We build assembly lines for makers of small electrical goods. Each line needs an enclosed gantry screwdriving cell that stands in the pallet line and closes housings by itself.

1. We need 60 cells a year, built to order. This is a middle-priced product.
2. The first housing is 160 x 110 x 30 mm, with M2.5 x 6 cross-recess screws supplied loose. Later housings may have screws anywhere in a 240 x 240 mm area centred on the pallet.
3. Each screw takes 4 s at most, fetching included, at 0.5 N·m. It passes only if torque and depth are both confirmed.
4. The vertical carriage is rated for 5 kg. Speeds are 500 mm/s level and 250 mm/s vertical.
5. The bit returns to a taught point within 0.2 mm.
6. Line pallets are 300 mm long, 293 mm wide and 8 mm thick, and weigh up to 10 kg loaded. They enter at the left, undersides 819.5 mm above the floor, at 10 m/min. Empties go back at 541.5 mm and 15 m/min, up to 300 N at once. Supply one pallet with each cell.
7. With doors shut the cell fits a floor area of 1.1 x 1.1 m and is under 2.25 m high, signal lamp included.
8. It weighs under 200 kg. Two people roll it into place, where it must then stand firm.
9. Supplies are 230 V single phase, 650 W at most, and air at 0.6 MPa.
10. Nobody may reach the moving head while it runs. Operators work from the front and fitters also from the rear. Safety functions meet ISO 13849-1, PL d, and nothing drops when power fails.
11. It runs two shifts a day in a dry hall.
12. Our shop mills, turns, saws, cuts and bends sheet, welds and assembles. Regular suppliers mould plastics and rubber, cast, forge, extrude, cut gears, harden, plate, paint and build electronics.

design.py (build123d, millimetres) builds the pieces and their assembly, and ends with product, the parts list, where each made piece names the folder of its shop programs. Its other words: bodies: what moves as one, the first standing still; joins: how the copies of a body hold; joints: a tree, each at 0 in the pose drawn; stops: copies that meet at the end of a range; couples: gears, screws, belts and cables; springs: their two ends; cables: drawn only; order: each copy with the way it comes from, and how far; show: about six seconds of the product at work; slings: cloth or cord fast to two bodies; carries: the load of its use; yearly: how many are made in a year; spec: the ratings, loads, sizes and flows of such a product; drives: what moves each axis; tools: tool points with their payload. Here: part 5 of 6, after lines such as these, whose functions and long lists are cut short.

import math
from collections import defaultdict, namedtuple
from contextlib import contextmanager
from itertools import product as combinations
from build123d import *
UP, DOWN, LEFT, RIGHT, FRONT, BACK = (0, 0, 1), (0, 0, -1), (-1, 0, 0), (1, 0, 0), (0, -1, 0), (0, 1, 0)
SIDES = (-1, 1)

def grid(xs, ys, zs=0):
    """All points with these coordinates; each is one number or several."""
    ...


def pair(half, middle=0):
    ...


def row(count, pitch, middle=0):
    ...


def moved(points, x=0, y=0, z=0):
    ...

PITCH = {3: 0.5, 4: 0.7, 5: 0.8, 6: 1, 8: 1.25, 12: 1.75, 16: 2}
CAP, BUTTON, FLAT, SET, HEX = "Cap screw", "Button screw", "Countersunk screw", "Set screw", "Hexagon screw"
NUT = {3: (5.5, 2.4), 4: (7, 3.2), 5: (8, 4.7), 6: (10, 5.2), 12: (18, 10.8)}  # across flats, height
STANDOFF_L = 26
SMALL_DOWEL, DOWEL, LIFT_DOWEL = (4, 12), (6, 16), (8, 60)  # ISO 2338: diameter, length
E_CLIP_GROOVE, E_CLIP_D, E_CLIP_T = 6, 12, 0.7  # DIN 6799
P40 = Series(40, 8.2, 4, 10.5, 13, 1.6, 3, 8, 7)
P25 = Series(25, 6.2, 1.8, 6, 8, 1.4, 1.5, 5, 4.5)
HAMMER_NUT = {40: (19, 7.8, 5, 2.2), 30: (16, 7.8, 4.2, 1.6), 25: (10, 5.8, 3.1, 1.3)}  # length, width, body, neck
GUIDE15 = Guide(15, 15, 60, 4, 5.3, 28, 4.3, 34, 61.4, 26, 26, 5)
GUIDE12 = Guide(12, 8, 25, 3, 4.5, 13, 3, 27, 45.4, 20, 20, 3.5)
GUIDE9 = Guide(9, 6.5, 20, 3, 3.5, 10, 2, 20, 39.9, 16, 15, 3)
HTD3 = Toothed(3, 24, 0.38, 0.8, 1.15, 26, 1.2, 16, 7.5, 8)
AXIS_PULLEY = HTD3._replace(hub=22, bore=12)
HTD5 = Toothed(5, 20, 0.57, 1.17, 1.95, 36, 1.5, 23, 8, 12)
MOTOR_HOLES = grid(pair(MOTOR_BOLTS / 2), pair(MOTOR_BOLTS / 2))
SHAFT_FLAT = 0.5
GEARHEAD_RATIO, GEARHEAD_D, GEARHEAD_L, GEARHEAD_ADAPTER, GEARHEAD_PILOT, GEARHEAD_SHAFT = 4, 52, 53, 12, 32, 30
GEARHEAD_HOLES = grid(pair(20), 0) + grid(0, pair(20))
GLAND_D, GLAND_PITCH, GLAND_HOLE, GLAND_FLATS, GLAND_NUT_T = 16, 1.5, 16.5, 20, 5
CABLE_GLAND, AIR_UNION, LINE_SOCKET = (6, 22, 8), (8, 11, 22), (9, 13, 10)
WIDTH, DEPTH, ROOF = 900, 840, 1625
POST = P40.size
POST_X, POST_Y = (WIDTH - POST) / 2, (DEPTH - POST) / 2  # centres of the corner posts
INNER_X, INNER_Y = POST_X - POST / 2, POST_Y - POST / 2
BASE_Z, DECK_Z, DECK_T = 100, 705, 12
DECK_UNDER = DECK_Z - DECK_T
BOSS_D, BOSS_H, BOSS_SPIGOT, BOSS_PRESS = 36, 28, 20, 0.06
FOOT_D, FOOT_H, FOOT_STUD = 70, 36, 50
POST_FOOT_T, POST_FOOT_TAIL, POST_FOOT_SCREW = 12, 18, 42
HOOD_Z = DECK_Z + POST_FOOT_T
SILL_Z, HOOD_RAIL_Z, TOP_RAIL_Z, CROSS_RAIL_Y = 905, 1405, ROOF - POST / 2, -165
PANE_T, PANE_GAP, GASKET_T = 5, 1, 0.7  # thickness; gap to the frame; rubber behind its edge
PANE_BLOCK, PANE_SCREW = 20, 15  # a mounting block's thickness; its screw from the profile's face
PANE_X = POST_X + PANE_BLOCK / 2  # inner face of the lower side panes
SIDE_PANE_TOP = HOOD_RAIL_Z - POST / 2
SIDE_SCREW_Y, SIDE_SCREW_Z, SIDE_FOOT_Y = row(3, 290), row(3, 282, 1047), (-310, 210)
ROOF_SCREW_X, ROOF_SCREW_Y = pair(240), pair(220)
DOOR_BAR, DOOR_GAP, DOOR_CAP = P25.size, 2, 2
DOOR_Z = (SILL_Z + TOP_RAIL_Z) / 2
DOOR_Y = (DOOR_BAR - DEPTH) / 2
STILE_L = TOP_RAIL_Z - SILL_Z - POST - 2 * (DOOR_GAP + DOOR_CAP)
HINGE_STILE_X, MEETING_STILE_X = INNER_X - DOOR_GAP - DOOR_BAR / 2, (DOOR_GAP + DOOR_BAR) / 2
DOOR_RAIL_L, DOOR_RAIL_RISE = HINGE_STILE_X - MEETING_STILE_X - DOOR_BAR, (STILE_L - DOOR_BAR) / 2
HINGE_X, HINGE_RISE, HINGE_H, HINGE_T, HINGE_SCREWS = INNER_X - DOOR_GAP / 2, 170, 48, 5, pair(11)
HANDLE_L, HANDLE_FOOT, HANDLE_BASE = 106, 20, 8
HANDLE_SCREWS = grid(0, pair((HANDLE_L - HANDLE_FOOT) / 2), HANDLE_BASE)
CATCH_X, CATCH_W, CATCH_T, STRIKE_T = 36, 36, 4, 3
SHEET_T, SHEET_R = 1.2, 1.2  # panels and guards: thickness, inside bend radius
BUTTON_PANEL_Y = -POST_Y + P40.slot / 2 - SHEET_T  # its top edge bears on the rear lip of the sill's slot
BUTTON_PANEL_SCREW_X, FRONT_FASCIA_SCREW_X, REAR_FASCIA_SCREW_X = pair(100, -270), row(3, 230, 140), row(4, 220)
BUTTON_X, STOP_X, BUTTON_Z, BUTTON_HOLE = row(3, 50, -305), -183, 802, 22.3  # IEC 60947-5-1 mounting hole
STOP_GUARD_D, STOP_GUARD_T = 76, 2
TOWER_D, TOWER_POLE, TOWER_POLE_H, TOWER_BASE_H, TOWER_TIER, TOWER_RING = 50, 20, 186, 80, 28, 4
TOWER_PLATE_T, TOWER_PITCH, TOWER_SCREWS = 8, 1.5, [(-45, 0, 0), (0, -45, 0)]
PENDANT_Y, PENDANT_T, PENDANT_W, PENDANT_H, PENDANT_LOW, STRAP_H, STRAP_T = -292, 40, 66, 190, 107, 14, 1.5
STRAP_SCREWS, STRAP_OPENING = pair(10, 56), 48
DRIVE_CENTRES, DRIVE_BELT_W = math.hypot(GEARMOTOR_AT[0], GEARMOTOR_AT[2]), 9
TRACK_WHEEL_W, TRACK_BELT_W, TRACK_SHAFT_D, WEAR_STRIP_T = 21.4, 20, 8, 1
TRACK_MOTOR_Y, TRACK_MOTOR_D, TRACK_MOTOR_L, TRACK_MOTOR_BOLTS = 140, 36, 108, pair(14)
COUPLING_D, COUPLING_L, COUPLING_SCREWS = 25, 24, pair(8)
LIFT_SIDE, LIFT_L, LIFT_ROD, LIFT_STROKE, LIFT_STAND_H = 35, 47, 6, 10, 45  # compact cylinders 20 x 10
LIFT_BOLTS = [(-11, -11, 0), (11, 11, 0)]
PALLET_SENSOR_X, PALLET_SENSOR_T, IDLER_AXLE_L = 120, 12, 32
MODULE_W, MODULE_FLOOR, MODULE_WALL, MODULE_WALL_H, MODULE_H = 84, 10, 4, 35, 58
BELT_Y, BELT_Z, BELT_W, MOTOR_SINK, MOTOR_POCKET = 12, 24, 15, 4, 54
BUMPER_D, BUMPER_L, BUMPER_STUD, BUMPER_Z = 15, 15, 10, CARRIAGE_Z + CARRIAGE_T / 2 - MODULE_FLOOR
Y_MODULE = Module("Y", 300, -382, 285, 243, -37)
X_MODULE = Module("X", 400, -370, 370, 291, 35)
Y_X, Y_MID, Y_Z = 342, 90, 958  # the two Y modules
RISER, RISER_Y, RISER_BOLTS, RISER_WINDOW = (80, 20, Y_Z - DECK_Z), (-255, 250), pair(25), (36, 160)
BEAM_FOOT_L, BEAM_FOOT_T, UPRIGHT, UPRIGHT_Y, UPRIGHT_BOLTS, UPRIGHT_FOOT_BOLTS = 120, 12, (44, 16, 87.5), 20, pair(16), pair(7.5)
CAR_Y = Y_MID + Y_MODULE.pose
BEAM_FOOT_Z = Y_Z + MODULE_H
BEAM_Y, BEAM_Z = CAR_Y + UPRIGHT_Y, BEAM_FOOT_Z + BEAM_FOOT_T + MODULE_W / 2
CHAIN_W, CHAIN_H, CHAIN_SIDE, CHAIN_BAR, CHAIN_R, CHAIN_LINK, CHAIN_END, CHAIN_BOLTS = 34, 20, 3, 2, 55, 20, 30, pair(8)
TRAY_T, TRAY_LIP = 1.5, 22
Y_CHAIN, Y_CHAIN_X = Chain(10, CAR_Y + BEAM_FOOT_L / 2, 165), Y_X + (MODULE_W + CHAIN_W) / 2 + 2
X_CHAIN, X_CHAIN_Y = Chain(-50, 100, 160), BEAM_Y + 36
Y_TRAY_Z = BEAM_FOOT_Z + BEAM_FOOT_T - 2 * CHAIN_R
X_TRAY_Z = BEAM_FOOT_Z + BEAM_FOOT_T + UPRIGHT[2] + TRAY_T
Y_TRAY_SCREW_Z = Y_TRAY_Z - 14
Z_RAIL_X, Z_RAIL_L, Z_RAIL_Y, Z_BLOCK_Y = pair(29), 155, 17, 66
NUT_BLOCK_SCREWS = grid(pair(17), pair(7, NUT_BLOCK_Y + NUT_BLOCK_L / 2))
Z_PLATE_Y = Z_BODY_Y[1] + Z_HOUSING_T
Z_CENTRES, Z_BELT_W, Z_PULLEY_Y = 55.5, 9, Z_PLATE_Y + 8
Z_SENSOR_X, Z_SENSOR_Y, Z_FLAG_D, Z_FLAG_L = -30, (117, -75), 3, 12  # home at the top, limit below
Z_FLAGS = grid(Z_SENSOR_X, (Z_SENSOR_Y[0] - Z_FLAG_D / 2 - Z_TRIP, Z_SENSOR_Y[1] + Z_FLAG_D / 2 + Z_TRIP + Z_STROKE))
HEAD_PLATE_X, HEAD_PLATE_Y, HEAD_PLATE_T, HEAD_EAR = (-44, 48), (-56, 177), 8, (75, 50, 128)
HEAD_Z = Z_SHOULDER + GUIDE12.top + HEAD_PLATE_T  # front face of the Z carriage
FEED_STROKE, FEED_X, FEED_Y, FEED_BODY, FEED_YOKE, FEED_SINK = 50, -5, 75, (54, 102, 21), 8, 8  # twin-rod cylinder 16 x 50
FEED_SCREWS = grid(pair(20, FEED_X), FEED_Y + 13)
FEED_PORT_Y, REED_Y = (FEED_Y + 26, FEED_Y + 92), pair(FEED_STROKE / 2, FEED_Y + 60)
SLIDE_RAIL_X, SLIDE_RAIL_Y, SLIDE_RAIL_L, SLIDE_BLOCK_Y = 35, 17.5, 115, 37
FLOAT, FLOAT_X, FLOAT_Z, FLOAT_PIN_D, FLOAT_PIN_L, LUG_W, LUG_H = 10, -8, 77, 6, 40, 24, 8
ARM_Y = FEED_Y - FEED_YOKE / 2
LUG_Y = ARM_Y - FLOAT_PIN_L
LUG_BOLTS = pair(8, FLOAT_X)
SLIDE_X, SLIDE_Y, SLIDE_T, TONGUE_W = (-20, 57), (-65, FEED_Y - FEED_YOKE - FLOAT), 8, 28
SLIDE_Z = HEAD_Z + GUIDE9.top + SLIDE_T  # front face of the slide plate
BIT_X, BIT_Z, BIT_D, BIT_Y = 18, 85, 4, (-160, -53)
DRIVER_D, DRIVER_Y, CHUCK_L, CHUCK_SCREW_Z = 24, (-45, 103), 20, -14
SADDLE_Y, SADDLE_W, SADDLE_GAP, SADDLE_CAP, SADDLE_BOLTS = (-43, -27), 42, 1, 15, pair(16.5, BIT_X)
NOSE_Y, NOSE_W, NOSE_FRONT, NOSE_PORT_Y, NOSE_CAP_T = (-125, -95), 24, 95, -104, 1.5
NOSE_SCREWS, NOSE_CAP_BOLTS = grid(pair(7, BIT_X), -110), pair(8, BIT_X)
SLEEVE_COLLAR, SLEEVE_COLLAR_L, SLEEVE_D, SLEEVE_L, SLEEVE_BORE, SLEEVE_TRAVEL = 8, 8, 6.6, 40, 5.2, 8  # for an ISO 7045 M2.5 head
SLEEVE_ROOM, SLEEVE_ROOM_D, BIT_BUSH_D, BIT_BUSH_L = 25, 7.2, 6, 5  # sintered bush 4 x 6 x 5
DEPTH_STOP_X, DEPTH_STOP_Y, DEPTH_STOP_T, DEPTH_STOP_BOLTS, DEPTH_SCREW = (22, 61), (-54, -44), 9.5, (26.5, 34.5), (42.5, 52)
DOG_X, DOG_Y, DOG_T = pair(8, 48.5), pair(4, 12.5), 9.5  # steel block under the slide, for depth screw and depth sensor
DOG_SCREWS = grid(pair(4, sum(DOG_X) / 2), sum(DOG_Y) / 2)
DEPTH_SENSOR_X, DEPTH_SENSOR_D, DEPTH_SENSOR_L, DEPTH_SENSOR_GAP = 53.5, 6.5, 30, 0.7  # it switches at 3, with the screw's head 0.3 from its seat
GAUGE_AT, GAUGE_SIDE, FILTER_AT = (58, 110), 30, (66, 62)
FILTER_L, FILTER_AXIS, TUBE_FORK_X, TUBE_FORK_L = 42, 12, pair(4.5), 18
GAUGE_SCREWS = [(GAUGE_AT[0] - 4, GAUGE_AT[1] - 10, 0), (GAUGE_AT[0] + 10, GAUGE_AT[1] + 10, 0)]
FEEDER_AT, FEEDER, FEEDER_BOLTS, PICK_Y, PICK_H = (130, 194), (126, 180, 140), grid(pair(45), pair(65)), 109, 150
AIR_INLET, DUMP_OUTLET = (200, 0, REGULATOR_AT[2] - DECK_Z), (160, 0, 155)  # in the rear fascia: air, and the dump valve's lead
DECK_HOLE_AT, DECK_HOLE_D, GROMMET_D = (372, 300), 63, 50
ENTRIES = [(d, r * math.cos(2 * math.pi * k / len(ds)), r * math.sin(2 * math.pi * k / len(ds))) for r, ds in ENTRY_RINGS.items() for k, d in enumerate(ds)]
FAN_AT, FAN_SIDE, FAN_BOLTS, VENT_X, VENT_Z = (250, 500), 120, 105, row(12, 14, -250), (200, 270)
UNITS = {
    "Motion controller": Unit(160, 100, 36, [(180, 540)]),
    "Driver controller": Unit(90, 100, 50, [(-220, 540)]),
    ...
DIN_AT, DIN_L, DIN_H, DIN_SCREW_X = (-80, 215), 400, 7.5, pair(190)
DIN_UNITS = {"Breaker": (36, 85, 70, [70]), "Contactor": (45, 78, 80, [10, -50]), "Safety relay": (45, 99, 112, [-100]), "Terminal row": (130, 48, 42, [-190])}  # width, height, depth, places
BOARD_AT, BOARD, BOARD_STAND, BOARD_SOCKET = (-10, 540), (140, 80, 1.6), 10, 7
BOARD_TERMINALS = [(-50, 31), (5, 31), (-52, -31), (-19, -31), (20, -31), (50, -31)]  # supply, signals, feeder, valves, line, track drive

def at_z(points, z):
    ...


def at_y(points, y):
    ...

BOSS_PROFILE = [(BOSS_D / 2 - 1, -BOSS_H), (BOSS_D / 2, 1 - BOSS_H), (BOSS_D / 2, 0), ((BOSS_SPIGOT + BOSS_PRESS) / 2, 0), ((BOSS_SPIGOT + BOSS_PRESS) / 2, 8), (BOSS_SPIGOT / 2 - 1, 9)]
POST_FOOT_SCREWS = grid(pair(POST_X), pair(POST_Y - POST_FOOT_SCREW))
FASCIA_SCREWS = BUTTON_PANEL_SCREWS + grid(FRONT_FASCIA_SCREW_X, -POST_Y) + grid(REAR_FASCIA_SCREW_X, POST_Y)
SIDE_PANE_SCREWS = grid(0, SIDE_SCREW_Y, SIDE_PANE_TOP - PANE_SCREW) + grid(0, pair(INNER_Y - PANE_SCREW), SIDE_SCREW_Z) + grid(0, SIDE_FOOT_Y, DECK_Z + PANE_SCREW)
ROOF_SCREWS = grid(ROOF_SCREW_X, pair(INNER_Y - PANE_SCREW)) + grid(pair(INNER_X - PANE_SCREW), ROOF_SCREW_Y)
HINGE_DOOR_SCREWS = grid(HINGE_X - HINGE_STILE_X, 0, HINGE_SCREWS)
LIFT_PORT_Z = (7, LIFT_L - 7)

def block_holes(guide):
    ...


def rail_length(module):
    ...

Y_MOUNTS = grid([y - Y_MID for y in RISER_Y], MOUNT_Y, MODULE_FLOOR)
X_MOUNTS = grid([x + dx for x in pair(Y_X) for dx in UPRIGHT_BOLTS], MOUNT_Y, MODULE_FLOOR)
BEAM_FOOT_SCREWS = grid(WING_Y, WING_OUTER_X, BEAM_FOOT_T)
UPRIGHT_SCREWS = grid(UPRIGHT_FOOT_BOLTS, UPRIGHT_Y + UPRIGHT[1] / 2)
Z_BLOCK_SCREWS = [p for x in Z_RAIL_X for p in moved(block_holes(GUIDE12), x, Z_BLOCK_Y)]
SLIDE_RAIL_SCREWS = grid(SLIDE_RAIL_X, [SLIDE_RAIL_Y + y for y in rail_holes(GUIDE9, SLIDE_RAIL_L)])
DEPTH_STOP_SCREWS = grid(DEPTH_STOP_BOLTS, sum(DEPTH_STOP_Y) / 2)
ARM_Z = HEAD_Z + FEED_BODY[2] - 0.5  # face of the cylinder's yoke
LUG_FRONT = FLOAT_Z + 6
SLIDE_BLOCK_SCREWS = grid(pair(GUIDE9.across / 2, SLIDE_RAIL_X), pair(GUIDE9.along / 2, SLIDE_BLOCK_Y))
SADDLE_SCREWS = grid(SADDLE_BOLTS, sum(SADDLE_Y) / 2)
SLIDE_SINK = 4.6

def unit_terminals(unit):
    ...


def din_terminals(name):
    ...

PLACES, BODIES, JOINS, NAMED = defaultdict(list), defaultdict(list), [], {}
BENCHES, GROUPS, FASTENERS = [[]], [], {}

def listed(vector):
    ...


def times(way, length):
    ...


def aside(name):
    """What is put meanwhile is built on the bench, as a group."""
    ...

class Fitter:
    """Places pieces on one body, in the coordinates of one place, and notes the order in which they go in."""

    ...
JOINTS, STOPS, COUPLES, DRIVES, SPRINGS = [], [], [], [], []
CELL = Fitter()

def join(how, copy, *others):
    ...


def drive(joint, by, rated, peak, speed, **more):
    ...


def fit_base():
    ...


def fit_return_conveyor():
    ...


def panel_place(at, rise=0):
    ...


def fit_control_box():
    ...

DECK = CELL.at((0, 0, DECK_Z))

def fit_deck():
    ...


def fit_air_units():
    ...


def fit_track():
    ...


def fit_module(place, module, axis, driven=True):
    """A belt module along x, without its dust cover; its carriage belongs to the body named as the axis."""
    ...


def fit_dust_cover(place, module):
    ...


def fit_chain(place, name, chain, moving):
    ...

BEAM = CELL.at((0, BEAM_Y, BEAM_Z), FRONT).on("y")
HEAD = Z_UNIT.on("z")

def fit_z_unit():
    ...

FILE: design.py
def fit_slide():
    """Slide plate, nose and driver."""
    slide, feed = HEAD.on("float"), HEAD.on("feed")
    bit, saddle = slide.at((BIT_X, 0, BIT_Z), BACK), slide.at((BIT_X, sum(SADDLE_Y) / 2, BIT_Z))
    with aside("slide") as group:
        plate = slide.at((0, 0, SLIDE_Z)).put("Slide plate", None)
        slide.at((0, 0, SLIDE_Z - SLIDE_T)).put("Depth dog", DOWN)
        slide.screws(CAP, 3, 10, at_z(DOG_SCREWS, SLIDE_Z - SLIDE_SINK))
        lug = slide.at((FLOAT_X, LUG_Y, FLOAT_Z)).put("Float lug")
        slide.screws(CAP, 3, 25, grid(LUG_BOLTS, LUG_Y, LUG_FRONT))
        mouth = slide.at((BIT_X, NOSE_Y[0], BIT_Z))
        nose = mouth.put("Nose block")
        join("press", bit.at((0, 0, NOSE_Y[1] - BIT_BUSH_L)).put("Bit bush", UP, 10), nose)
        jaw = saddle.put("Driver saddle")
        slide.screws(FLAT, 4, 16, at_z(NOSE_SCREWS + SADDLE_SCREWS, SLIDE_Z - SLIDE_T), DOWN)
        spring = bit.at((0, 0, NOSE_Y[0] + SLEEVE_COLLAR_L)).put("Sleeve spring", DOWN)
        sleeve = bit.at((0, 0, NOSE_Y[0])).on("sleeve").put("Vacuum sleeve", DOWN, 20)
        cap = mouth.put("Nose cap", FRONT, SLEEVE_L + 5)
        slide.screws(BUTTON, 3, 6, grid(NOSE_CAP_BOLTS, NOSE_Y[0] - NOSE_CAP_T, BIT_Z), FRONT)
        slide.at((BIT_X + NOSE_W / 2, NOSE_PORT_Y, BIT_Z), RIGHT).put("Air elbow")
    slide.step(group)
    slide.screws(CAP, 3, 6, at_z(SLIDE_BLOCK_SCREWS, SLIDE_Z - SLIDE_SINK))
    seats = [(FLOAT_X, y, FLOAT_Z) for y in (LUG_Y + LUG_H / 2, ARM_Y - LUG_H / 2)]
    SPRINGS.append({"copy": slide.at(seats[0], BACK).put("Float spring", FRONT), "from": ["float", HEAD.point(seats[0])], "to": ["feed", HEAD.point(seats[1])]})
    pin = feed.at(seats[1], FRONT).put("Shoulder screw", UP, FLOAT_PIN_L + 9)
    with aside("driver") as group:
        chuck = bit.at((0, 0, DRIVER_Y[0]))
        driver = chuck.step([chuck.lay("Driver"), chuck.on("spindle").lay("Driver spindle")], None)
        bit.at((0, 0, BIT_Y[0])).on("spindle").put("Bit", DOWN, 20)
        chuck.on("spindle").screws(SET, 3, 4, [(BIT_D / 2 - SHAFT_FLAT + 4, 0, CHUCK_SCREW_Z)], RIGHT)
    slide.step(group, [times(BACK, 70), times(UP, 40)])
    join("clamp", driver[0], jaw, saddle.put("Driver cap"))
    slide.screws(CAP, 4, 25, at_z(SADDLE_SCREWS, BIT_Z + SADDLE_CAP))
    HEAD.at(seats[0]).slide("float", "feed", BACK, (0, FLOAT), ((lug, pin), (plate, "Feed rods-1")))
    chuck.hinge("spindle", "float", DOWN)  # forward is clockwise from above, for right-hand screws
    drive("spindle", driver, 0.5, 1.2, 6000)  # 52 W at full speed; the clutch ends the peak
    mouth.slide("sleeve", "float", BACK, (0, SLEEVE_TRAVEL), ((sleeve, cap), (sleeve, nose)))
    SPRINGS.append({"copy": spring, "from": ["sleeve", mouth.point((0, SLEEVE_COLLAR_L, 0))], "to": ["float", mouth.point((0, SLEEVE_ROOM, 0))]})


def fit_head():
    face, back = HEAD.at((0, 0, HEAD_Z)), -HEAD_PLATE_T
    with aside("Z carriage") as group:
        carriage = face.put("Z carriage", None)
        for point in Z_FLAGS:
            join("press", face.at(point, DOWN).put("Z flag", DOWN), carriage)
        gauge = face.at(GAUGE_AT)
        gauge.step([gauge.lay("Vacuum switch"), gauge.lay("Vacuum display")])
        face.screws(CAP, 3, 12, at_z(GAUGE_SCREWS, back), DOWN)
        clip = face.at(FILTER_AT, x=FRONT)
        cartridge = clip.put("Vacuum filter")
        face.screws(BUTTON, 3, 8, [(*FILTER_AT, 3)])
        join("clamp", clip.at((-FILTER_L / 2, FILTER_AXIS, FILTER_AXIS), LEFT, UP).put("Tube fork"), cartridge)  # by the fitting's collet
    HEAD.step(group)
    face.screws(CAP, 3, 8, at_z(Z_BLOCK_SCREWS, -3.2))
    face.screws(CAP, 4, 10, at_z(NUT_BLOCK_SCREWS, -4.2))
    face.at((SLIDE_RAIL_X, SLIDE_RAIL_Y), x=BACK).put("Slide rail")
    face.screws(CAP, 3, 8, at_z(SLIDE_RAIL_SCREWS, GUIDE9.height - GUIDE9.sink))
    face.at((SLIDE_RAIL_X, SLIDE_BLOCK_Y), x=BACK).on("float").put("Guide block 9", LEFT, SLIDE_RAIL_L)
    face.put("Depth stop")
    face.screws(CAP, 3, 12, at_z(DEPTH_STOP_SCREWS, DEPTH_STOP_T - 3.2))
    tip = DOG_Y[0] - FEED_STROKE
    HEAD.put_all("Nut M4", [(DEPTH_SCREW[0], DEPTH_STOP_Y[0], DEPTH_SCREW[1])], FRONT, 10)
    HEAD.screws(HEX, 4, 35, [(DEPTH_SCREW[0], tip - 35, DEPTH_SCREW[1])], FRONT)  # shortens the slide's stroke by up to the float
    face.at((DEPTH_SENSOR_X, tip - DEPTH_SENSOR_GAP, DEPTH_STOP_T / 2), FRONT).put("Depth sensor", UP, 20)
    face.screws(SET, 3, 4, [(DEPTH_SENSOR_X + DEPTH_SENSOR_D / 2 + 4, sum(DEPTH_STOP_Y) / 2, DEPTH_STOP_T / 2)], RIGHT)
    cylinder = face.at((FEED_X, FEED_Y))
    unit = cylinder.step([cylinder.lay("Feed cylinder"), cylinder.on("feed").lay("Feed rods")])
    for y in REED_Y:
        join("clamp", face.at((FEED_X + FEED_BODY[0] / 2 - 2, y, FEED_BODY[2] / 2)).put("Reed switch", [times(RIGHT, 8), times(UP, 40)]), unit[0])
    face.screws(CAP, 4, 20, at_z(FEED_SCREWS, FEED_BODY[2] - FEED_SINK))
    face.put_all("Throttle elbow", grid(FEED_X - FEED_BODY[0] / 2, FEED_PORT_Y, FEED_BODY[2] / 2), LEFT, 10)
    HEAD.at((FLOAT_X, ARM_Y, FLOAT_Z)).on("feed").put("Push arm")
    HEAD.on("feed").screws(CAP, 3, 20, grid(LUG_BOLTS, ARM_Y, LUG_FRONT))
    cylinder.at((0, 0, FEED_BODY[2] / 2)).slide("feed", "z", FRONT, (0, FEED_STROKE), (unit, unit))
    drive("feed", unit, 100, 200, 200)
    fit_slide()


def fit_gantry():
    for side, foot_name in zip(SIDES, ("Left beam foot", "Right beam foot")):
        place = CELL.at((side * Y_X, Y_MID, Y_Z), x=BACK)
        place.step(fit_module(place, Y_MODULE, "y", driven=side > 0), UP, 120)
        place.screws(CAP, 5, 16, moved(Y_MOUNTS, z=-5.2), room=30)
        fit_dust_cover(place, Y_MODULE)
        foot = CELL.at((side * Y_X, CAR_Y, BEAM_FOOT_Z)).on("y")
        with aside("beam foot") as group:
            foot.put(foot_name, None)
            upright = foot.at((0, UPRIGHT_Y, BEAM_FOOT_T)).put("Beam upright")
            foot.screws(FLAT, 6, 20, UPRIGHT_SCREWS, DOWN)
            if side > 0:
                foot.dowels(DOWEL, [(0, UPRIGHT_Y, BEAM_FOOT_T + MODULE_W / 2)], FRONT, upright)
        foot.step(group)
        foot.screws(CAP, 5, 16, moved(BEAM_FOOT_SCREWS, z=-5.2))
    BEAM.step(fit_module(BEAM, X_MODULE, "x"), UP, 130)
    BEAM.screws(CAP, 5, 25, at_z(X_MOUNTS, -UPRIGHT[1]), DOWN)
    fit_dust_cover(BEAM, X_MODULE)
    tray = CELL.at((0, BEAM_Y, X_TRAY_Z)).on("y")
    tray.put("X tray")
    tray.screws(BUTTON, 5, 10, grid(pair(Y_X), UPRIGHT[1] / 2))
    tray = CELL.at((Y_X + RISER[0] / 2, 0, Y_TRAY_Z))
    tray.put("Y tray", RIGHT, 60)
    tray.screws(BUTTON, 5, 10, grid(TRAY_T, RISER_Y, Y_TRAY_SCREW_Z - Y_TRAY_Z), RIGHT)
    fit_z_unit()
    fit_head()
    rise = CHAIN_R + CHAIN_H / 2
    fit_chain(CELL.at((Y_CHAIN_X, Y_CHAIN.bend, Y_TRAY_Z + rise), x=BACK), "Y chain", Y_CHAIN, "y")
    fit_chain(CELL.at((X_CHAIN.bend, X_CHAIN_Y, X_TRAY_Z + rise)).on("y"), "X chain", X_CHAIN, "x")


def fit_button_panel():
    sheet = DECK.at((0, BUTTON_PANEL_Y, 0))
    with aside("button panel") as group:
        sheet.put("Button panel", None)
        for x, cap in zip(BUTTON_X + [STOP_X], ("Start lens", "Pause lens", "Reset lens", "Stop head")):
            hole = CELL.at((x, BUTTON_PANEL_Y, BUTTON_Z), FRONT)
            kind = "Stop" if x == STOP_X else "Button"
            if x == STOP_X:
                hole.at(turn=180).put("Stop guard")
            bezel = hole.at((0, 0, STOP_GUARD_T * (x == STOP_X)))
            bezel.step([bezel.lay(kind + " barrel"), bezel.lay(cap)])
            hole.at((0, 0, -SHEET_T)).put(kind + " nut", DOWN)
            bezel.put(kind + " contacts", DOWN)
    return group


HOOD_POSTS = grid(pair(POST_X), pair(POST_Y))


def doorway_rail(y, z):
    """With its bores outward."""
    side = 1 if y > 0 else -1
    return CELL.at((side * INNER_X, y, z), (-side, 0, 0), y=UP).rail("Doorway rail", P40, 2 * INNER_X)

def fit_lower_hood():
    for x, y, _ in HOOD_POSTS:
        with aside("hood post") as group:
            foot = DECK.at((x, y, 0), x=LEFT if y > 0 else RIGHT)
            foot.put("Post foot", None)
            CELL.at((x, y, HOOD_Z)).put("Hood post")
            foot.screws(FLAT, 8, 30, [(0, 0, 0)], DOWN)
        CELL.step(group)
    DECK.screws(CAP, 8, 20, at_z(POST_FOOT_SCREWS, POST_FOOT_T))
    CELL.step(fit_button_panel(), FRONT, 100)
    DECK.at((0, -DEPTH / 2, 0)).put("Front fascia", FRONT)
    rear = DECK.at((0, DEPTH / 2, 0), x=LEFT)
    rear.put("Rear fascia", FRONT)
    rear.at(AIR_INLET, FRONT).gland("Air union")
    rear.at(DUMP_OUTLET, FRONT).gland("Cable gland")
    for side, xs in zip(SIDES, (FRONT_FASCIA_SCREW_X, REAR_FASCIA_SCREW_X)):
        y, inward = side * POST_Y, (0, -side * 70, 0)
        screws = grid(xs, y, SILL_Z - POST / 2)
        DECK.screws(BUTTON, 5, 10, [(*p[:2], SHEET_T) for p in FASCIA_SCREWS if p[1] * side > 0], then=inward)
        with aside("sill") as group:
            CELL.step(doorway_rail(y, SILL_Z), None)
            CELL.slot_nuts(P40, 5, screws, DOWN, RIGHT)
        CELL.step(group, UP, ROOF - SILL_Z + POST)
        CELL.slot_screws(P40, 5, screws, DOWN, SHEET_T, BUTTON, then=inward)


def fit_upper_hood():
    with aside("middle frame") as group:
        CELL.step(CELL.at((-INNER_X, CROSS_RAIL_Y, HOOD_RAIL_Z), RIGHT, y=UP).rail("Long rail", P40, 2 * INNER_X), None)
        for x in pair(POST_X):
            CELL.step(CELL.at((x, -INNER_Y, HOOD_RAIL_Z), BACK, y=UP).rail("Hood middle rail", P40, 2 * INNER_Y), BACK, 260)
    CELL.step(group, UP, 260)
    for x, y in zip(pair(POST_X), pair(POST_Y)):
        CELL.step(CELL.at((x, 0, (HOOD_RAIL_Z + TOP_RAIL_Z) / 2), RIGHT).glazed("Upper"), UP, 230)
        CELL.step(CELL.at((x, -INNER_Y, TOP_RAIL_Z), BACK, y=UP).rail("Hood top rail", P40, 2 * INNER_Y), UP, 60)
        CELL.step(doorway_rail(y, TOP_RAIL_Z), UP, 60)
    for k, (x, y, _) in enumerate(HOOD_POSTS[:-1]):  # the signal tower stands on the last
        join("press", CELL.at((x, y, ROOF)).put("Post cap"), f"Hood post-{k + 1}")


def fit_panes():
    def mount(point, way, along, bar):
        join("clamp", CELL.at(point, way, along).turn_in("Pane block"), bar)

    for k, side in enumerate(SIDES):
        x = side * POST_X
        for y in SIDE_SCREW_Y:
            mount((x, y, SIDE_PANE_TOP), DOWN, BACK, f"Hood middle rail-{k + 1}")
        for (j, end), z in combinations(enumerate(SIDES), SIDE_SCREW_Z):
            mount((x, end * INNER_Y, z), (0, -end, 0), UP, f"Hood post-{2 * k + j + 1}")
        for y in ROOF_SCREW_Y:
            mount((side * INNER_X, y, TOP_RAIL_Z), (-side, 0, 0), BACK, f"Hood top rail-{k + 1}")
        for x in ROOF_SCREW_X:
            mount((x, side * INNER_Y, TOP_RAIL_Z), (0, -side, 0), RIGHT, f"Doorway rail-{k + 3}")
    for side in SIDES:
        DECK.at((side * (PANE_X + PANE_T / 2) - PANE_T / 2, 0, 0)).put("Side pane", (side, 0, 0))
        CELL.screws(BUTTON, 5, 16, moved(SIDE_PANE_SCREWS, side * (PANE_X + PANE_T)), (side, 0, 0))
    roof = CELL.at((0, 0, TOP_RAIL_Z + PANE_BLOCK / 2))
    roof.put("Roof pane")
    roof.screws(BUTTON, 5, 16, at_z(ROOF_SCREWS, PANE_T))


def fit_door(face, side, name):
    """In its own coordinates each door is hinged at the left and opens toward -y."""
    front = CELL.at((0, 0, DOOR_Z), (0, 0, side * face), (side, 0, 0))
    door = front.on(name)
    outer, inner = DOOR_Y - DOOR_BAR / 2, DOOR_Y + DOOR_BAR / 2
    rails = [door.at((DOOR_BAR / 2 - HINGE_STILE_X, DOOR_Y, z), RIGHT, y=UP) for z in pair(DOOR_RAIL_RISE)]
    pins = [front.at((-HINGE_X, outer - HINGE_T, z)) for z in pair(HINGE_RISE)]
    with aside("door") as group:
        door.step(rails[0].rail("Door rail", P25, DOOR_RAIL_L), None)
        stiles = [door.at((-x, DOOR_Y, -STILE_L / 2)).put("Door stile", UP, 50) for x in (HINGE_STILE_X, MEETING_STILE_X)]
        door.step(door.at((-(HINGE_STILE_X + MEETING_STILE_X) / 2, DOOR_Y, 0), FRONT).glazed("Door"), UP, STILE_L)
        door.step(rails[1].rail("Door rail", P25, DOOR_RAIL_L), UP, 50)
        for (x, stile), way in combinations(zip((HINGE_STILE_X, MEETING_STILE_X), stiles), (UP, DOWN)):
            join("press", door.at((-x, DOOR_Y, way[2] * STILE_L / 2), way).put("Stile cap"), stile)
        grip = door.at((-MEETING_STILE_X, outer, 0), FRONT, LEFT)
        with grip.bolted(P25, 4, at_z(HANDLE_SCREWS, 0), UP, BACK, HANDLE_BASE):
            grip.put("Handle")
        grip.put_all("Handle cap", HANDLE_SCREWS)
        for z, plate in zip(pair(DOOR_RAIL_RISE * side * face), ("Strike", "Door magnet")):
            strike = door.at((-CATCH_X, inner, z))
            with strike.bolted(P25, 4, [(0, 0, 0)], BACK, RIGHT, STRIKE_T, FLAT):
                strike.put(plate, BACK)
        for pin in pins:
            with pin.on(name).bolted(P25, 4, at_y(HINGE_DOOR_SCREWS, HINGE_T), FRONT, UP, HINGE_T, FLAT):
                pin.step([pin.lay("Frame leaf"), pin.on(name).lay("Door leaf")], FRONT)
    with front.bolted(P40, 5, [(-POST_X, outer, z + dz) for z in pair(HINGE_RISE) for dz in HINGE_SCREWS], FRONT, UP, HINGE_T, FLAT):
        front.step(group, FRONT, 60)
    pins[0].hinge(name, "frame", DOWN, range=[0, 180], holds_by="hand")  # it swings freely, and its magnetic catch keeps it shut


def fit_door_fittings(name, z, way):
    for x, face in combinations(pair(CATCH_X), SIDES):
        fitting = CELL.at((x, -face * INNER_Y, z), way, y=(0, face, 0))
        with fitting.bolted(P40, 5, [(0, 0, 0)], BACK, RIGHT, CATCH_T):
            fitting.put(name, BACK, 20)


def fit_doors():
    for (face, place), (side, hand) in combinations(((1, "front"), (-1, "rear")), ((1, "left"), (-1, "right"))):
        fit_door(face, side, f"{place} {hand} door")


def fit_tower_and_pendant():
    top = CELL.at((POST_X, POST_Y, ROOF))
    with top.bolted(P40, 6, TOWER_SCREWS[:1], UP, RIGHT, TOWER_PLATE_T), top.bolted(P40, 6, TOWER_SCREWS[1:], UP, BACK, TOWER_PLATE_T):
        top.put("Tower plate")
    level = top.at((0, 0, TOWER_PLATE_T))
    parts = [level.lay("Tower base")]
    level = level.at((0, 0, TOWER_POLE_H + TOWER_BASE_H))
    for colour in ("Green", "Amber", "Red"):
        parts += [level.lay("Tower ring"), level.at((0, 0, TOWER_RING)).lay(colour + " lens")]
        level = level.at((0, 0, TOWER_RING + TOWER_TIER))
    top.step(parts + [level.lay("Tower cap")])
    wall = CELL.at((INNER_X, PENDANT_Y, HOOD_RAIL_Z))
    with wall.bolted(P40, 5, grid(0, [side * y for side in SIDES for y in STRAP_SCREWS]), LEFT, BACK, STRAP_T, BUTTON):
        straps = [wall.at(z=way).put("Pendant strap", LEFT) for way in (UP, DOWN)]
    hook = wall.at((0, 0, STRAP_H / 2))
    pendant = [hook.lay("Pendant case"), hook.lay("Pendant keypad"), hook.at((-PENDANT_T / 2, 0, -PENDANT_LOW)).lay("Pendant plug")]
    pendant.append(hook.at((-PENDANT_T / 2, PENDANT_W / 2 + 3, 62), BACK).lay("Pendant stop"))
    join("rests", hook.step(pendant, [times(UP, PENDANT_LOW + 2), times(LEFT, 60)])[0], *straps)


fit_base()
fit_return_conveyor()
fit_control_box()
fit_deck()
fit_track()
fit_lower_hood()
fit_door_fittings("Door catch", SILL_Z, UP)
fit_air_units()
fit_gantry()
fit_upper_hood()
fit_door_fittings("Door switch", TOP_RAIL_Z, DOWN)
fit_tower_and_pendant()
fit_panes()
fit_doors()


# ================================================================ pieces
ALLOY, EXTRUDED, SHEET_STEEL = "aluminium 6061-T6", "aluminium 6063-T6", "steel DC01"
SATIN, BLACK_ANODISED, ZINC, STEEL, BLACK, RUBBER = "anodised aluminium", "#1c1c20 anodised aluminium", "zinc steel", "bright steel", "black plastic", "black rubber"
SMOKED, CREAM, PALE, GREY = "#2a2224 clear plastic", "#ecebdd paint", "#d5d7da paint", "grey plastic"


def made(material, finish, *names):
    return {name: {"folder": name.lower().replace(" ", "_").replace("-", "_"), "material": material, "finish": finish} for name in names}


def bought(what, material, finish, grams, threads=(), **more):
    return {"bought": what, "material": material, "finish": finish, "grams": grams, **({"threads": list(threads)} if threads else {}), **more}


def taps(d, way, points, depth, pitch=None, male=False):
    """Threads that start at these points and run against "way"."""
    return [{"male": male, "d": d, "pitch": pitch or PITCH[d], "from": listed(p), "to": listed(Vector(p) - Vector(way) * depth)} for p in points]


def stud(d, way, point, length, pitch=None):
    return taps(d, way, [point], length, pitch, male=True)


MADE = {
    **made(EXTRUDED, SATIN, "Front post", "Rear post", "Middle post", "Long rail", "Conveyor rail", "Conveyor bearer", "Bottom side rail", "Long deck rail", "Side deck rail",
           "Hood post", "Hood top rail", "Hood middle rail", "Door stile", "Door rail", "Conveyor side", "Lane", "Track tie", "Doorway rail"),
    **made(EXTRUDED, BLACK_ANODISED, "Y body", "X body", "Y cover", "X cover"),
    **made(ALLOY, SATIN, "Deck", "Post foot", "Pane foot", "Tower plate", "Roller", "Tail plate", "Idler end", "Drive end", "Track wheel", "Lift stand", "Pallet",
           "Slide plate", "Push arm", "Float lug", "Driver saddle", "Driver cap", "Nose block", "Depth stop", "Belt clamp", "Clamp plate", "Idler fork", "Nut block", "Z steady", "End stop", "Take-up block"),
    **made(ALLOY, BLACK_ANODISED, "Head plate", "Drive plate", "Riser", "End plate", "Carriage", "Left beam foot", "Right beam foot", "Beam upright",
           "Z body", "Z bearing housing", "Z motor plate", "Z carriage"),
    **made("mild steel S235", ZINC, "Corner plate", "Track leg", "Track motor stand", "Depth dog"),
    **made("free-cutting steel 11SMnPb30", ZINC, "Foot boss"),
    **made("stainless steel 303", "stainless steel", "Roller stub", "Drive stub", "Stop pin", "Idler pin", "Vacuum sleeve"),
    **made("case-hardening steel 16MnCr5", "blackened steel", "Locating pin"),
    **made("hardened shaft steel", "chrome", "Track shaft"),
    **made("stainless steel 304", "stainless steel", "Slider bed", "Pallet guide", "Pendant strap", "Nose cap", "Axis flag"),
    **made("spring steel", "spring steel", "Float spring", "Sleeve spring"),
    **made("acetal (POM)", "white plastic", "Track idler"),
    **made("acrylic", SMOKED, "Side pane", "Upper pane", "Roof pane", "Door pane"),
    **made(SHEET_STEEL, CREAM, "Button panel", "Front fascia", "Rear fascia"),
    **made(SHEET_STEEL, PALE, "Control box", "Box floor", "Box cover"),
    **made(SHEET_STEEL, "#26262c paint", "Drive guard", "Controller cover", "Z belt guard", "X tray", "Y tray"),
    **made("aluminium 5052-H32", "aluminium", "Mounting panel"),
    **made("FR4", "green plastic", "Output board"),
}
MADE["Foot boss"]["threads"] = taps(12, DOWN, [(0, 0, -BOSS_H)], BOSS_H + BOSS_PROFILE[-1][1])
MADE["Depth stop"]["threads"] = taps(4, FRONT, [(DEPTH_SCREW[0], DEPTH_STOP_Y[0], DEPTH_SCREW[1] - HEAD_Z)], DEPTH_STOP_Y[1] - DEPTH_STOP_Y[0])

FOOT, CASTOR = "levelling foot 70, M12 x 50, 800 kg", "swivel castor, top plate 60 x 60, 65 x 25 nylon, 90 kg"
HINGE, HANDLE = "zinc alloy profile hinge 48 x 53", "bridge handle 106, polyamide, with screw caps"
PUSH_BUTTON, EMERGENCY_STOP = "22 mm push button with metal bezel, 1 NO, 24 V", "emergency stop 22 mm, twist release, 2 NC"
TOWER, PENDANT = "signal tower 50 mm, 3 LED tiers and buzzer, 24 V 4 W", "teach pendant with mode key, three-position enabling switch, stop button, lead and plug, 24 V 2 W"
GEARMOTOR = "AC gear motor 90 mm, 230 V 40 W, 15:1, with thermal cut-out"
TRACK_MOTOR, LIFT = "planetary gear motor 36 mm, 24 V 30 W, 60 rpm, 3 N m", "short-stroke air cylinder with magnet, bore 20, stroke 10, M6 in the rod"
AXIS_MOTOR = "planetary gearbox 4:1, 420 N radial, on a closed-loop stepper motor NEMA 23, 1.2 N m, 3 A, with 1000-line encoder"
Z_MOTOR = "closed-loop stepper motor NEMA 23, 1.2 N m, 3 A, with 24 V spring brake and 1000-line encoder"
BALL_SCREW, ANGULAR = "ball screw and nut 12 x 10, C7, ends machined", "angular contact bearing 7900, 10 x 22 x 6"
FEED_CYLINDER, DRIVER = "twin-rod air cylinder 16 x 50 with magnet", "brushless screwdriver motor 24 V 60 W with planetary gearhead and clutch 0.1 to 1.2 N m"
VACUUM_SWITCH, FEEDER_UNIT = "digital vacuum switch 30 mm, 24 V", "rotary screw presenter, set up for M2.5, 24 V 12 W"
VALVE_BANK, CABLE_PORT = "valve bank: manifold, four 5/2 spring-return solenoid valves and a vacuum ejector with its own, 24 V 1.5 W each", "desk grommet 50 with cap"
ORIGIN = [(0, 0, 0)]


def barrel_threads(nut):
    return taps(22, UP, ORIGIN, 6, 1.5) if nut else stud(22, UP, (0, 0, -1), 15, 1.5)


def rail_unit(guide, length, grams_a_metre):
    return bought(f"profile rail {guide.width}, {length} long", "bearing steel", STEEL, round(length * grams_a_metre / 1000))


def block_unit(guide, grams):
    return bought(f"profile rail carriage {guide.width}, sealed", "bearing steel", STEEL, grams, taps(guide.thread, UP, block_holes(guide), guide.deep))


def pulley_unit(form, width, grams):
    hub = taps(4, RIGHT, [(form.hub / 2, 0, form.hub_l / 2)], (form.hub - form.bore) / 2)
    return bought(f"timing pulley HTD {form.pitch}M, {form.teeth} teeth, for {width} mm belt, bore {form.bore}", "aluminium", SATIN, grams, hub)


def belt_unit(what, grams, finish=RUBBER):
    return bought(what, "rubber", finish, grams, flexible=True)


def standoff_unit(d, length, grams):
    return bought(f"hexagon standoff M{d} x {length}, male and female", "mild steel", ZINC, grams, stud(d, UP, (0, 0, 0), d + 1) + taps(d, UP, [(0, 0, length)], 2.5 * d))


def hammer_nut_unit(size, d):
    length, width, body, neck = HAMMER_NUT[size]
    return bought(f"hammer nut for profile {size}, M{d}, steel", "mild steel", ZINC, round(length * width * body / 160, 1), taps(d, UP, [(0, 0, neck)], neck + body))


BOUGHT = {
    **FASTENERS,
    **{f"Hammer nut {size} M{d}": hammer_nut_unit(size, d) for size, d in ((40, 6), (40, 5), (30, 5), (25, 4))},
    **{f"Nut M{d}": {"bought": f"ISO4032 M{d}"} for d in NUT},
    **{f"Bearing {number} {ring}": {"bought": f"BEARING {number}"} for number in ("688", "698", "6001") for ring in ("inner", "outer")},
    "Bearing 7900 inner": bought(ANGULAR, "bearing steel", STEEL, 3),
    "Bearing 7900 outer": bought(ANGULAR, "bearing steel", STEEL, 6),
    "E-clip": {"bought": f"DIN6799 {E_CLIP_GROOVE}"},
    "Idler axle": {"bought": f"ISO2338 {TRACK_SHAFT_D}x{IDLER_AXLE_L}"},
    **{f"Dowel {d}x{length}": {"bought": f"ISO2338 {d}x{length}"} for d, length in (SMALL_DOWEL, DOWEL, LIFT_DOWEL)},
    "Z flag": {"bought": f"ISO2338 {Z_FLAG_D}x{Z_FLAG_L}"},
    "Bearing shim": bought("shim ring DIN 988, 16 x 22, picked in steps of 0.05", "spring steel", STEEL, 0.4),
    "Standoff M4": standoff_unit(4, STANDOFF_L, 8),
    "Standoff M3": standoff_unit(3, BOARD_STAND, 2),
    "Shoulder screw": bought("shoulder screw 6 x 40, M5", "alloy steel", "blackened steel", 12, stud(5, UP, (0, 0, 0), LUG_H)),
    "Lock nut": bought("bearing lock nut M10 x 1, self-locking", "steel C45", "blackened steel", 6, taps(10, DOWN, ORIGIN, 7.5, 1)),
    "Panel spacer": bought("aluminium spacer 6.6 x 14 x 12", "aluminium", SATIN, 4),
    "Frame bracket": bought("die-cast corner bracket 40 x 40 for slot 8", "aluminium", "#b4b7bb paint", 38),
    "Conveyor bracket": bought("die-cast corner bracket 24 x 24 for slot 8", "aluminium", "#b4b7bb paint", 13),
    "Post cap": bought("end cap for profile 40 x 40, ribbed peg", "PA6", BLACK, 7),
    "Stile cap": bought("end cap for profile 25 x 25, ribbed peg", "PA6", BLACK, 1.5),
    "Pane block": bought("quarter-turn panel block for slot 8 with spring clip, M5", "PA6", BLACK, 15, taps(5, BACK, [(0, PANE_BLOCK / 2, PANE_SCREW)], PANE_BLOCK)),
    "Upper gasket": bought("glazing strip for slot 8, 5 mm panes", "rubber", RUBBER, 50),
    "Door gasket": bought("glazing strip for slot 6, 5 mm panes", "rubber", RUBBER, 25),
    "Foot stud": bought(FOOT, "mild steel", ZINC, 80, stud(12, UP, (0, 0, FOOT_STUD), FOOT_STUD)),
    "Foot base": bought(FOOT, "PA6", "#3a3a3c plastic", 80),
    "Castor fork": bought(CASTOR, "mild steel", "black paint", 220),
    "Castor wheel": bought(CASTOR, "PA6", BLACK, 90),
    "Castor axle": bought(CASTOR, "mild steel", ZINC, 18),
    "Frame leaf": bought(HINGE, "zinc", "chrome", 55),
    "Door leaf": bought(HINGE, "zinc", "chrome", 35),
    "Handle": bought(HANDLE, "PA6", BLACK, 42),
    "Handle cap": bought(HANDLE, "PA6", "#1aa3b5 plastic", 7),
    "Door catch": bought("magnetic catch for profiles, 40 N", "PA6", BLACK, 25),
    "Door switch": bought("coded magnetic safety switch 24 V, 2 channels", "PA6", BLACK, 25),
    "Strike": bought("catch plate 36 x 20", "mild steel", ZINC, 15),
    "Door magnet": bought("coded magnet 36 x 20 for guard doors", "PA6", BLACK, 6),
    "Button barrel": bought(PUSH_BUTTON, "PA6", "chrome", 12, barrel_threads(False)),
    "Button nut": bought(PUSH_BUTTON, "PA6", GREY, 3, barrel_threads(True)),
    "Button contacts": bought(PUSH_BUTTON, "PA6", GREY, 30),
    "Start lens": bought(PUSH_BUTTON, "PC", "#149a6c plastic", 3),
    "Pause lens": bought(PUSH_BUTTON, "PC", "#d2552e plastic", 3),
    "Reset lens": bought(PUSH_BUTTON, "PC", "#4f8fd0 plastic", 3),
    "Stop barrel": bought(EMERGENCY_STOP, "PA6", BLACK, 12, barrel_threads(False)),
    "Stop nut": bought(EMERGENCY_STOP, "PA6", GREY, 3, barrel_threads(True)),
    "Stop contacts": bought(EMERGENCY_STOP, "PA6", GREY, 35),
    "Stop head": bought(EMERGENCY_STOP, "PC", "#d0303a plastic", 18),
    "Stop guard": bought("emergency stop guard ring 76 mm", "ABS", "#d9a514 plastic", 22),
    "Tower base": bought(TOWER, "ABS", "#d8d9d6 plastic", 160, stud(16, UP, (0, 0, 0), TOWER_PLATE_T - 0.5, TOWER_PITCH)),
    "Tower ring": bought(TOWER, "ABS", "#b9bbb9 plastic", 5),
    "Green lens": bought(TOWER, "PC", "#0c6a3c plastic", 18),
    "Amber lens": bought(TOWER, "PC", "#b4641a plastic", 18),
    "Red lens": bought(TOWER, "PC", "#a01820 plastic", 18),
    "Tower cap": bought(TOWER, "ABS", "#b9bbb9 plastic", 15),
    "Pendant case": bought(PENDANT, "ABS", "#e0661e plastic", 340),
    "Pendant keypad": bought(PENDANT, "PC", "#1c1c1e plastic", 15),
    "Pendant stop": bought(PENDANT, "PC", "#d0303a plastic", 5),
    "Pendant plug": bought(PENDANT, "PVC", "#c9c4bc plastic", 22),
    "Gear motor": bought(GEARMOTOR, "aluminium", "#26262c paint", 3700),
    "Gear motor shaft": bought(GEARMOTOR, "steel C45", STEEL, 45),
    "Speed controller": bought("panel speed controller 230 V 40 W, closed case with plug leads", "ABS", "#55585c plastic", 420),
    "Speed knob": bought("push-on knob 18 mm for a 6 mm shaft", "ABS", "white plastic", 2),
    "Conveyor pulley": pulley_unit(HTD5, DRIVE_BELT_W, 30),
    "Axis pulley": pulley_unit(AXIS_PULLEY, BELT_W, 20),
    "Z pulley": pulley_unit(HTD3, Z_BELT_W, 14),
    "Conveyor drive belt": belt_unit("timing belt HTD 5M, 9 wide, endless, 300 long", 10),
    "Y belt": belt_unit("timing belt HTD 3M, 15 wide, steel cords, 1239 long", 45),
    "X belt": belt_unit("timing belt HTD 3M, 15 wide, steel cords, 1311 long", 50),
    "Z belt": belt_unit("timing belt HTD 3M, 9 wide, endless, 183 long", 4),
    "Return belt": belt_unit("conveyor belt 280 x 1.5, antistatic, spliced in place, 1936 long", 980, "#14261e rubber"),
    "Track belt": belt_unit("elastic flat belt 20 x 1.5, antistatic, welded in place, 1795 long, for 3% stretch", 66, "#14261e rubber"),
    "Wear strip": bought("slide strip of UHMW polyethylene for slot 6, 22 wide, 760 long", "HDPE", BLACK, 34),
    "Track motor": bought(TRACK_MOTOR, "mild steel", STEEL, 520, taps(3, UP, grid(0, TRACK_MOTOR_BOLTS), 6)),
    "Track motor shaft": bought(TRACK_MOTOR, "steel C45", STEEL, 12),
    "Coupling": bought("jaw coupling 25 x 24, bores 8 and 8, 5 N m", "aluminium", SATIN, 26, taps(4, RIGHT, grid(COUPLING_D / 2, 0, COUPLING_SCREWS), (COUPLING_D - TRACK_SHAFT_D) / 2)),
    "Flanged bush": bought("sintered bush ISO 2795, flanged, 8 x 12 x 8", "sintered bronze", "bronze", 4),
    "Locating bush": bought("hardened locating bush 10 x 15 x 8, ground, 60 HRC", "tool steel", STEEL, 6),
    "Slotted bush": bought("hardened slotted locating bush, slot 10 x 12, 18 x 8, ground, 60 HRC", "tool steel", STEEL, 10),
    "Sensor box": bought("sensor distribution box 24 V, eight M8 sockets", "PA6", BLACK, 110),
    "Bit bush": bought("sintered bush 4 x 6 x 5", "sintered bronze", "bronze", 0.6),
    "Lift cylinder": bought(LIFT, "aluminium", SATIN, 125, taps(5, DOWN, LIFT_BOLTS, 12) + taps(5, BACK, grid(0, LIFT_SIDE / 2, LIFT_PORT_Z), 5)),
    "Lift rod": bought(LIFT, "steel C45", "chrome", 30, taps(6, UP, [(0, 0, LIFT_L + LIFT_ROD + LIFT_STROKE)], 12)),
    "Air elbow": bought("push-in elbow M5 to 4 mm tube", "PA6", "white plastic", 3, stud(5, UP, (0, 0, 0), 4)),
    "Throttle elbow": bought("one-way flow control elbow M5 to 4 mm tube, meter-out, set by screwdriver", "PA6", "white plastic", 4, stud(5, UP, (0, 0, 0), 4)),
    "Tube fork": bought("push-in Y, 4 mm stem to two 4 mm tubes", "PA6", "white plastic", 3),
    "Pallet sensor": bought("inductive sensor 18 x 30, 24 V, PNP, 5 mm on all metals", "PA6", "yellow plastic", 12),
    "Work": bought("customer's housing with lid", "ABS", "#4a4d52 plastic", 260, prop=True),
    "Y rail": rail_unit(GUIDE15, rail_length(Y_MODULE), 1450),
    "X rail": rail_unit(GUIDE15, rail_length(X_MODULE), 1450),
    "Z rail": rail_unit(GUIDE12, Z_RAIL_L, 650),
    "Slide rail": rail_unit(GUIDE9, SLIDE_RAIL_L, 380),
    "Guide block 15": block_unit(GUIDE15, 180),
    "Guide block 12": block_unit(GUIDE12, 54),
    "Guide block 9": block_unit(GUIDE9, 26),
    "Bumper": bought("urethane bumper 15 x 15 with M4 x 10 stud", "TPU", "#c8a23c plastic", 5, stud(4, UP, (0, 0, 0), BUMPER_STUD)),
    "Z bumper": bought("urethane ring 13 x 24 x 6", "TPU", "#c8a23c plastic", 2),
    "Home sensor": bought("slotted optical sensor 24 V, 5 mm gap", "PC", BLACK, 3),
    "Limit sensor": bought("slotted optical sensor 24 V, 5 mm gap", "PC", BLACK, 3),
    "Depth sensor": bought("inductive sensor 6.5 x 30, 24 V, PNP, 3 mm, repeats within 0.05", "stainless steel", "stainless steel", 6),
    "Axis motor": bought(AXIS_MOTOR, "electrical steel", "black paint", 500),
    "Axis rotor": bought(AXIS_MOTOR, "electrical steel", STEEL, 260),
    "Axis gearhead": bought(AXIS_MOTOR, "steel C45", "black paint", 560, taps(5, UP, GEARHEAD_HOLES, 12) + taps(4, DOWN, at_z(MOTOR_HOLES, -GEARHEAD_L), GEARHEAD_ADAPTER)),
    "Gearhead shaft": bought(AXIS_MOTOR, "steel C45", STEEL, 55),
    "Axis encoder": bought(AXIS_MOTOR, "ABS", BLACK, 50),
    "Z motor": bought(Z_MOTOR, "electrical steel", "black paint", 500),
    "Z rotor": bought(Z_MOTOR, "electrical steel", STEEL, 260),
    "Z brake": bought(Z_MOTOR, "mild steel", "black paint", 350),
    "Z encoder": bought(Z_MOTOR, "ABS", BLACK, 50),
    "Ball screw": bought(BALL_SCREW, "bearing steel", STEEL, 155, stud(10, UP, (0, 0, Z_PULLEY_Y), Z_PULLEY_Y - Z_PLATE_Y, 1)),
    "Ball nut": bought(BALL_SCREW, "bearing steel", STEEL, 137),
    "Y chain": bought("drag chain 16 x 28, R55, with strain-relief end brackets, 22 links", "PA6", BLACK, 130, flexible=True),
    "X chain": bought("drag chain 16 x 28, R55, with strain-relief end brackets, 27 links", "PA6", BLACK, 160, flexible=True),
    "Feed cylinder": bought(FEED_CYLINDER, "aluminium", SATIN, 220, taps(5, LEFT, grid(-FEED_BODY[0] / 2, [y - FEED_Y for y in FEED_PORT_Y], FEED_BODY[2] / 2), 5)),
    "Feed rods": bought(FEED_CYLINDER, "steel C45", "chrome", 110, taps(3, UP, grid([x - FEED_X for x in LUG_BOLTS], -FEED_YOKE / 2, ARM_Z - HEAD_Z), 8)),
    "Reed switch": bought("reed switch 24 V with slot clip", "PA6", BLACK, 1),
    "Driver": bought(DRIVER, "aluminium", "#d9d2cc paint", 280),
    "Driver spindle": bought(DRIVER, "steel C45", STEEL, 22, taps(3, RIGHT, [(6, 0, CHUCK_SCREW_Z)], 4)),
    "Bit": bought("cross-recess bit PH1, 4 mm shank, 107 long", "tool steel", STEEL, 10),
    "Vacuum switch": bought(VACUUM_SWITCH, "ABS", "white plastic", 35, taps(3, DOWN, moved(GAUGE_SCREWS, -GAUGE_AT[0], -GAUGE_AT[1]), 6)),
    "Vacuum display": bought(VACUUM_SWITCH, "PC", "#1d3a2c plastic", 0.3),
    "Vacuum filter": bought("in-line vacuum filter for 4 mm tube, with clip", "PC", "white plastic", 7),
    "Screw feeder": bought(FEEDER_UNIT, "mild steel", "#3a3c40 paint", 2900, taps(4, DOWN, FEEDER_BOLTS, 7)),
    "Feeder track": bought(FEEDER_UNIT, "stainless steel", "stainless steel", 160),
    "Manifold": bought(VALVE_BANK, "aluminium", SATIN, 360),
    "Valve": bought(VALVE_BANK, "aluminium", "#c9cacb paint", 80),
    "Vacuum ejector": bought(VALVE_BANK, "aluminium", BLACK, 90),
    "Filter regulator": bought("filter regulator G1/4, 10 bar, with lockable shut-off valve, gauge, drain and bracket", "aluminium", "#c9cacb paint", 500),
    "Dump valve": bought("soft-start dump valve G1/4, 24 V 2 W, with silencer, coupling to the regulator and bracket", "aluminium", "#c9cacb paint", 280),
    "Cable gland": bought("cable gland M16 x 1.5 with strain relief, 4 to 8 mm", "PA6", GREY, 6, stud(GLAND_D, UP, (0, 0, 0), CABLE_GLAND[2], GLAND_PITCH)),
    "Air union": bought("push-in bulkhead union M16 x 1.5 for 8 mm tube", "brass", "chrome", 38, stud(GLAND_D, UP, (0, 0, 0), AIR_UNION[2], GLAND_PITCH)),
    "Line socket": bought("panel socket M12, four poles, 24 V, M16 x 1.5 thread", "brass", "chrome", 20, stud(GLAND_D, UP, (0, 0, 0), LINE_SOCKET[2], GLAND_PITCH)),
    "Gland nut": bought("lock nut M16 x 1.5", "brass", "chrome", 8, taps(GLAND_D, UP, ORIGIN, GLAND_NUT_T, GLAND_PITCH)),
    "Box grommet": bought(CABLE_PORT, "ABS", "#a9abad plastic", 4),
    "Box grommet cap": bought(CABLE_PORT, "ABS", "#a9abad plastic", 6),
    "Deck grommet": bought("round cable entry plate 63 with a membrane for each lead, IP65, for 12 mm", "PA6", BLACK, 25),
    "Mains inlet": bought("IEC C14 inlet with two-pole switch and 6.3 A time-lag fuse, snap-in, terminals under an insulating boot", "PA6", BLACK, 35),
    "Line filter": bought("mains filter 250 V 6 A", "mild steel", ZINC, 220),
    "Drive supply": bought("enclosed power supply 230 V to 48 V 350 W", "aluminium", "aluminium", 760),
    "Logic supply": bought("enclosed power supply 230 V to 24 V 200 W", "aluminium", "aluminium", 660),
    "Motion controller": bought("three-axis motion controller 24 V 10 W, 24 inputs, 16 outputs", "mild steel", "#3a3c40 paint", 520),
    "Driver controller": bought("screwdriver controller 24 V 4 A, torque-reached output", "aluminium", "#3a3c40 paint", 380),
    "Stepper drive": bought("closed-loop stepper drive 48 V, 7 A peak, with safe torque off, brake output and 24 V logic", "aluminium", "#22304a paint", 290),
    "Track drive": bought("DC motor drive 24 V 5 A, with ramp, two speeds and current limit", "aluminium", "#3a3c40 paint", 150),
    "DIN rail": bought("top-hat rail 35 x 7.5, 400 long", "mild steel", ZINC, 135),
    "Breaker": bought("circuit breaker, two poles, 230 V C6, rail clip", "PA6", "white plastic", 220),
    "Contactor": bought("contactor, three poles, 12 A, with mirror contact, 24 V coil, rail clip", "PA6", GREY, 330),
    "Safety relay": bought("configurable two-channel safety relay 24 V, PL e, with mode, enabling, reset and feedback inputs, rail clip", "PA6", "yellow plastic", 240),
    "Terminal row": bought("25 terminal blocks 2.5 mm2, 24 A, six with fuses, three earthing to the rail, rail clip", "PA6", GREY, 200),
    "Fan": bought("fan 120 x 25, 24 V 3 W", "PA6", BLACK, 130, taps(4, DOWN, grid(pair(FAN_BOLTS / 2), pair(FAN_BOLTS / 2)), 25)),
    "Earth lug": bought("ring terminal M5, 2.5 mm2", "copper", "tin", 2),
    "Lock washer": bought("toothed lock washer DIN 6797 A, for M5", "spring steel", ZINC, 0.2),
}


# ================================================================ cables and tubes
BLACK_LEAD, GREY_LEAD, EARTH_LEAD, AIR_TUBE = "black rubber", "#b9b5ae plastic", "#7fa820 plastic", "#1b1b1f plastic"
CABLES = []
LOOM_Y = 345  # the leads in the box run behind the units
FREE_ENTRIES = list(ENTRIES)


def on(body, *points):
    return [(body, Vector(p)) for p in points]


def fixed(*points):
    return on("frame", *points)


def cable(d, finish, corners):
    """A lead along these corners, each a body and a point; it takes the bends at 3.5 diameters."""
    points = [p for _, p in corners]
    ways = [(b - a).normalized() for a, b in zip(points, points[1:])]
    room = [(b - a).length / (1.02 if k in (0, len(ways) - 1) else 2.04) for k, (a, b) in enumerate(zip(points, points[1:]))]
    through = [(*corners[0], ways[0])]
    for k, (body, point) in enumerate(corners[1:-1]):
        back = min(3.5 * d * math.tan(math.radians(ways[k].get_angle(ways[k + 1])) / 2), room[k], room[k + 1])
        through += [(body, point - ways[k] * back, ways[k]), (body, point + ways[k + 1] * back, ways[k + 1])] if back > 0.5 else [(body, point, ways[k])]
    through.append((*corners[-1], ways[-1]))
    CABLES.append({"d": d, "finish": finish, "through": [[body, listed(point), listed(way)] for body, point, way in through]})


def terminal(name, number, copy=0):
    """A screw terminal in the box, and the corner behind it."""
    if name in UNITS:
        unit = UNITS[name]
        point = panel_place(unit.at[copy]).point((unit_terminals(unit)[number], 7 - unit.height / 2, unit.depth - 8))
    elif name in DIN_UNITS:
        point = panel_place((DIN_UNITS[name][3][copy], DIN_AT[1])).point(din_terminals(name)[number])
    else:
        point = panel_place(BOARD_AT, BOARD_STAND).point((*BOARD_TERMINALS[number], BOARD[2] + BOARD_SOCKET))
    return [point, (point[0], LOOM_Y + number % 5 * 5, point[2])]


def wire(d, finish, start, end):
    cable(d, finish, fixed(*start, *end[::-1]))


def through_deck(d, start):
    """From a terminal up through the next free membrane of this size in the deck's entry plate."""
    _, dx, dy = FREE_ENTRIES.pop([entry[0] for entry in FREE_ENTRIES].index(d))
    x, y = DECK_HOLE_AT[0] + dx, DECK_HOLE_AT[1] + dy
    return fixed(*start, (x, LOOM_Y + dy, start[1][2]), (x, y, DECK_UNDER - 50), (x, y, DECK_Z + 45))


def lead(d, finish, start, corners):
    cable(d, finish, through_deck(d, start) + corners)

def chain_way(name, across, up, bodies):
    """Through a drag chain, from its fixed end to its moving one; up is toward the bend's centre."""
    place, chain = Fitter(PLACES[name][0]), {"Y chain": Y_CHAIN, "X chain": X_CHAIN}[name]
    r = CHAIN_R - up
    arc = [(-r * math.sin(math.radians(a)) / math.cos(math.radians(11.25)), across, -r * math.cos(math.radians(a)) / math.cos(math.radians(11.25))) for a in row(8, 22.5, 90)]
    return on(bodies[0], *map(place.point, arc)) + on(bodies[1], place.point((chain.moving - chain.bend, across, r)))


def to_beam(across, up):
    x, z = Y_CHAIN_X - across, Y_TRAY_Z + CHAIN_H / 2 + up
    return fixed((x, DECK_HOLE_AT[1] + up, 860), (x, DECK_HOLE_AT[1] + up, z)) + chain_way("Y chain", across, up, ("frame", "y"))


def to_z_unit(across, up):
    first = to_beam(across, up)
    x, y, z = first[-1][1]
    level, side = X_TRAY_Z + CHAIN_H / 2 + up, X_CHAIN_Y + across
    return first + on("y", (x, y + 50, z), (x, y + 50, level), (x, side, level)) + chain_way("X chain", across, up, ("y", "x"))


def to_head(across, up, *points):
    """On from the X chain in a slack loop over the Z unit, then along these points of the head."""
    first = to_z_unit(across, up)
    x, y, z = first[-1][1]
    return first + on("x", (x + 45 + across, y, z), (x + 45 + across, 20, z + 60)) + on("z", *map(HEAD.point, points))
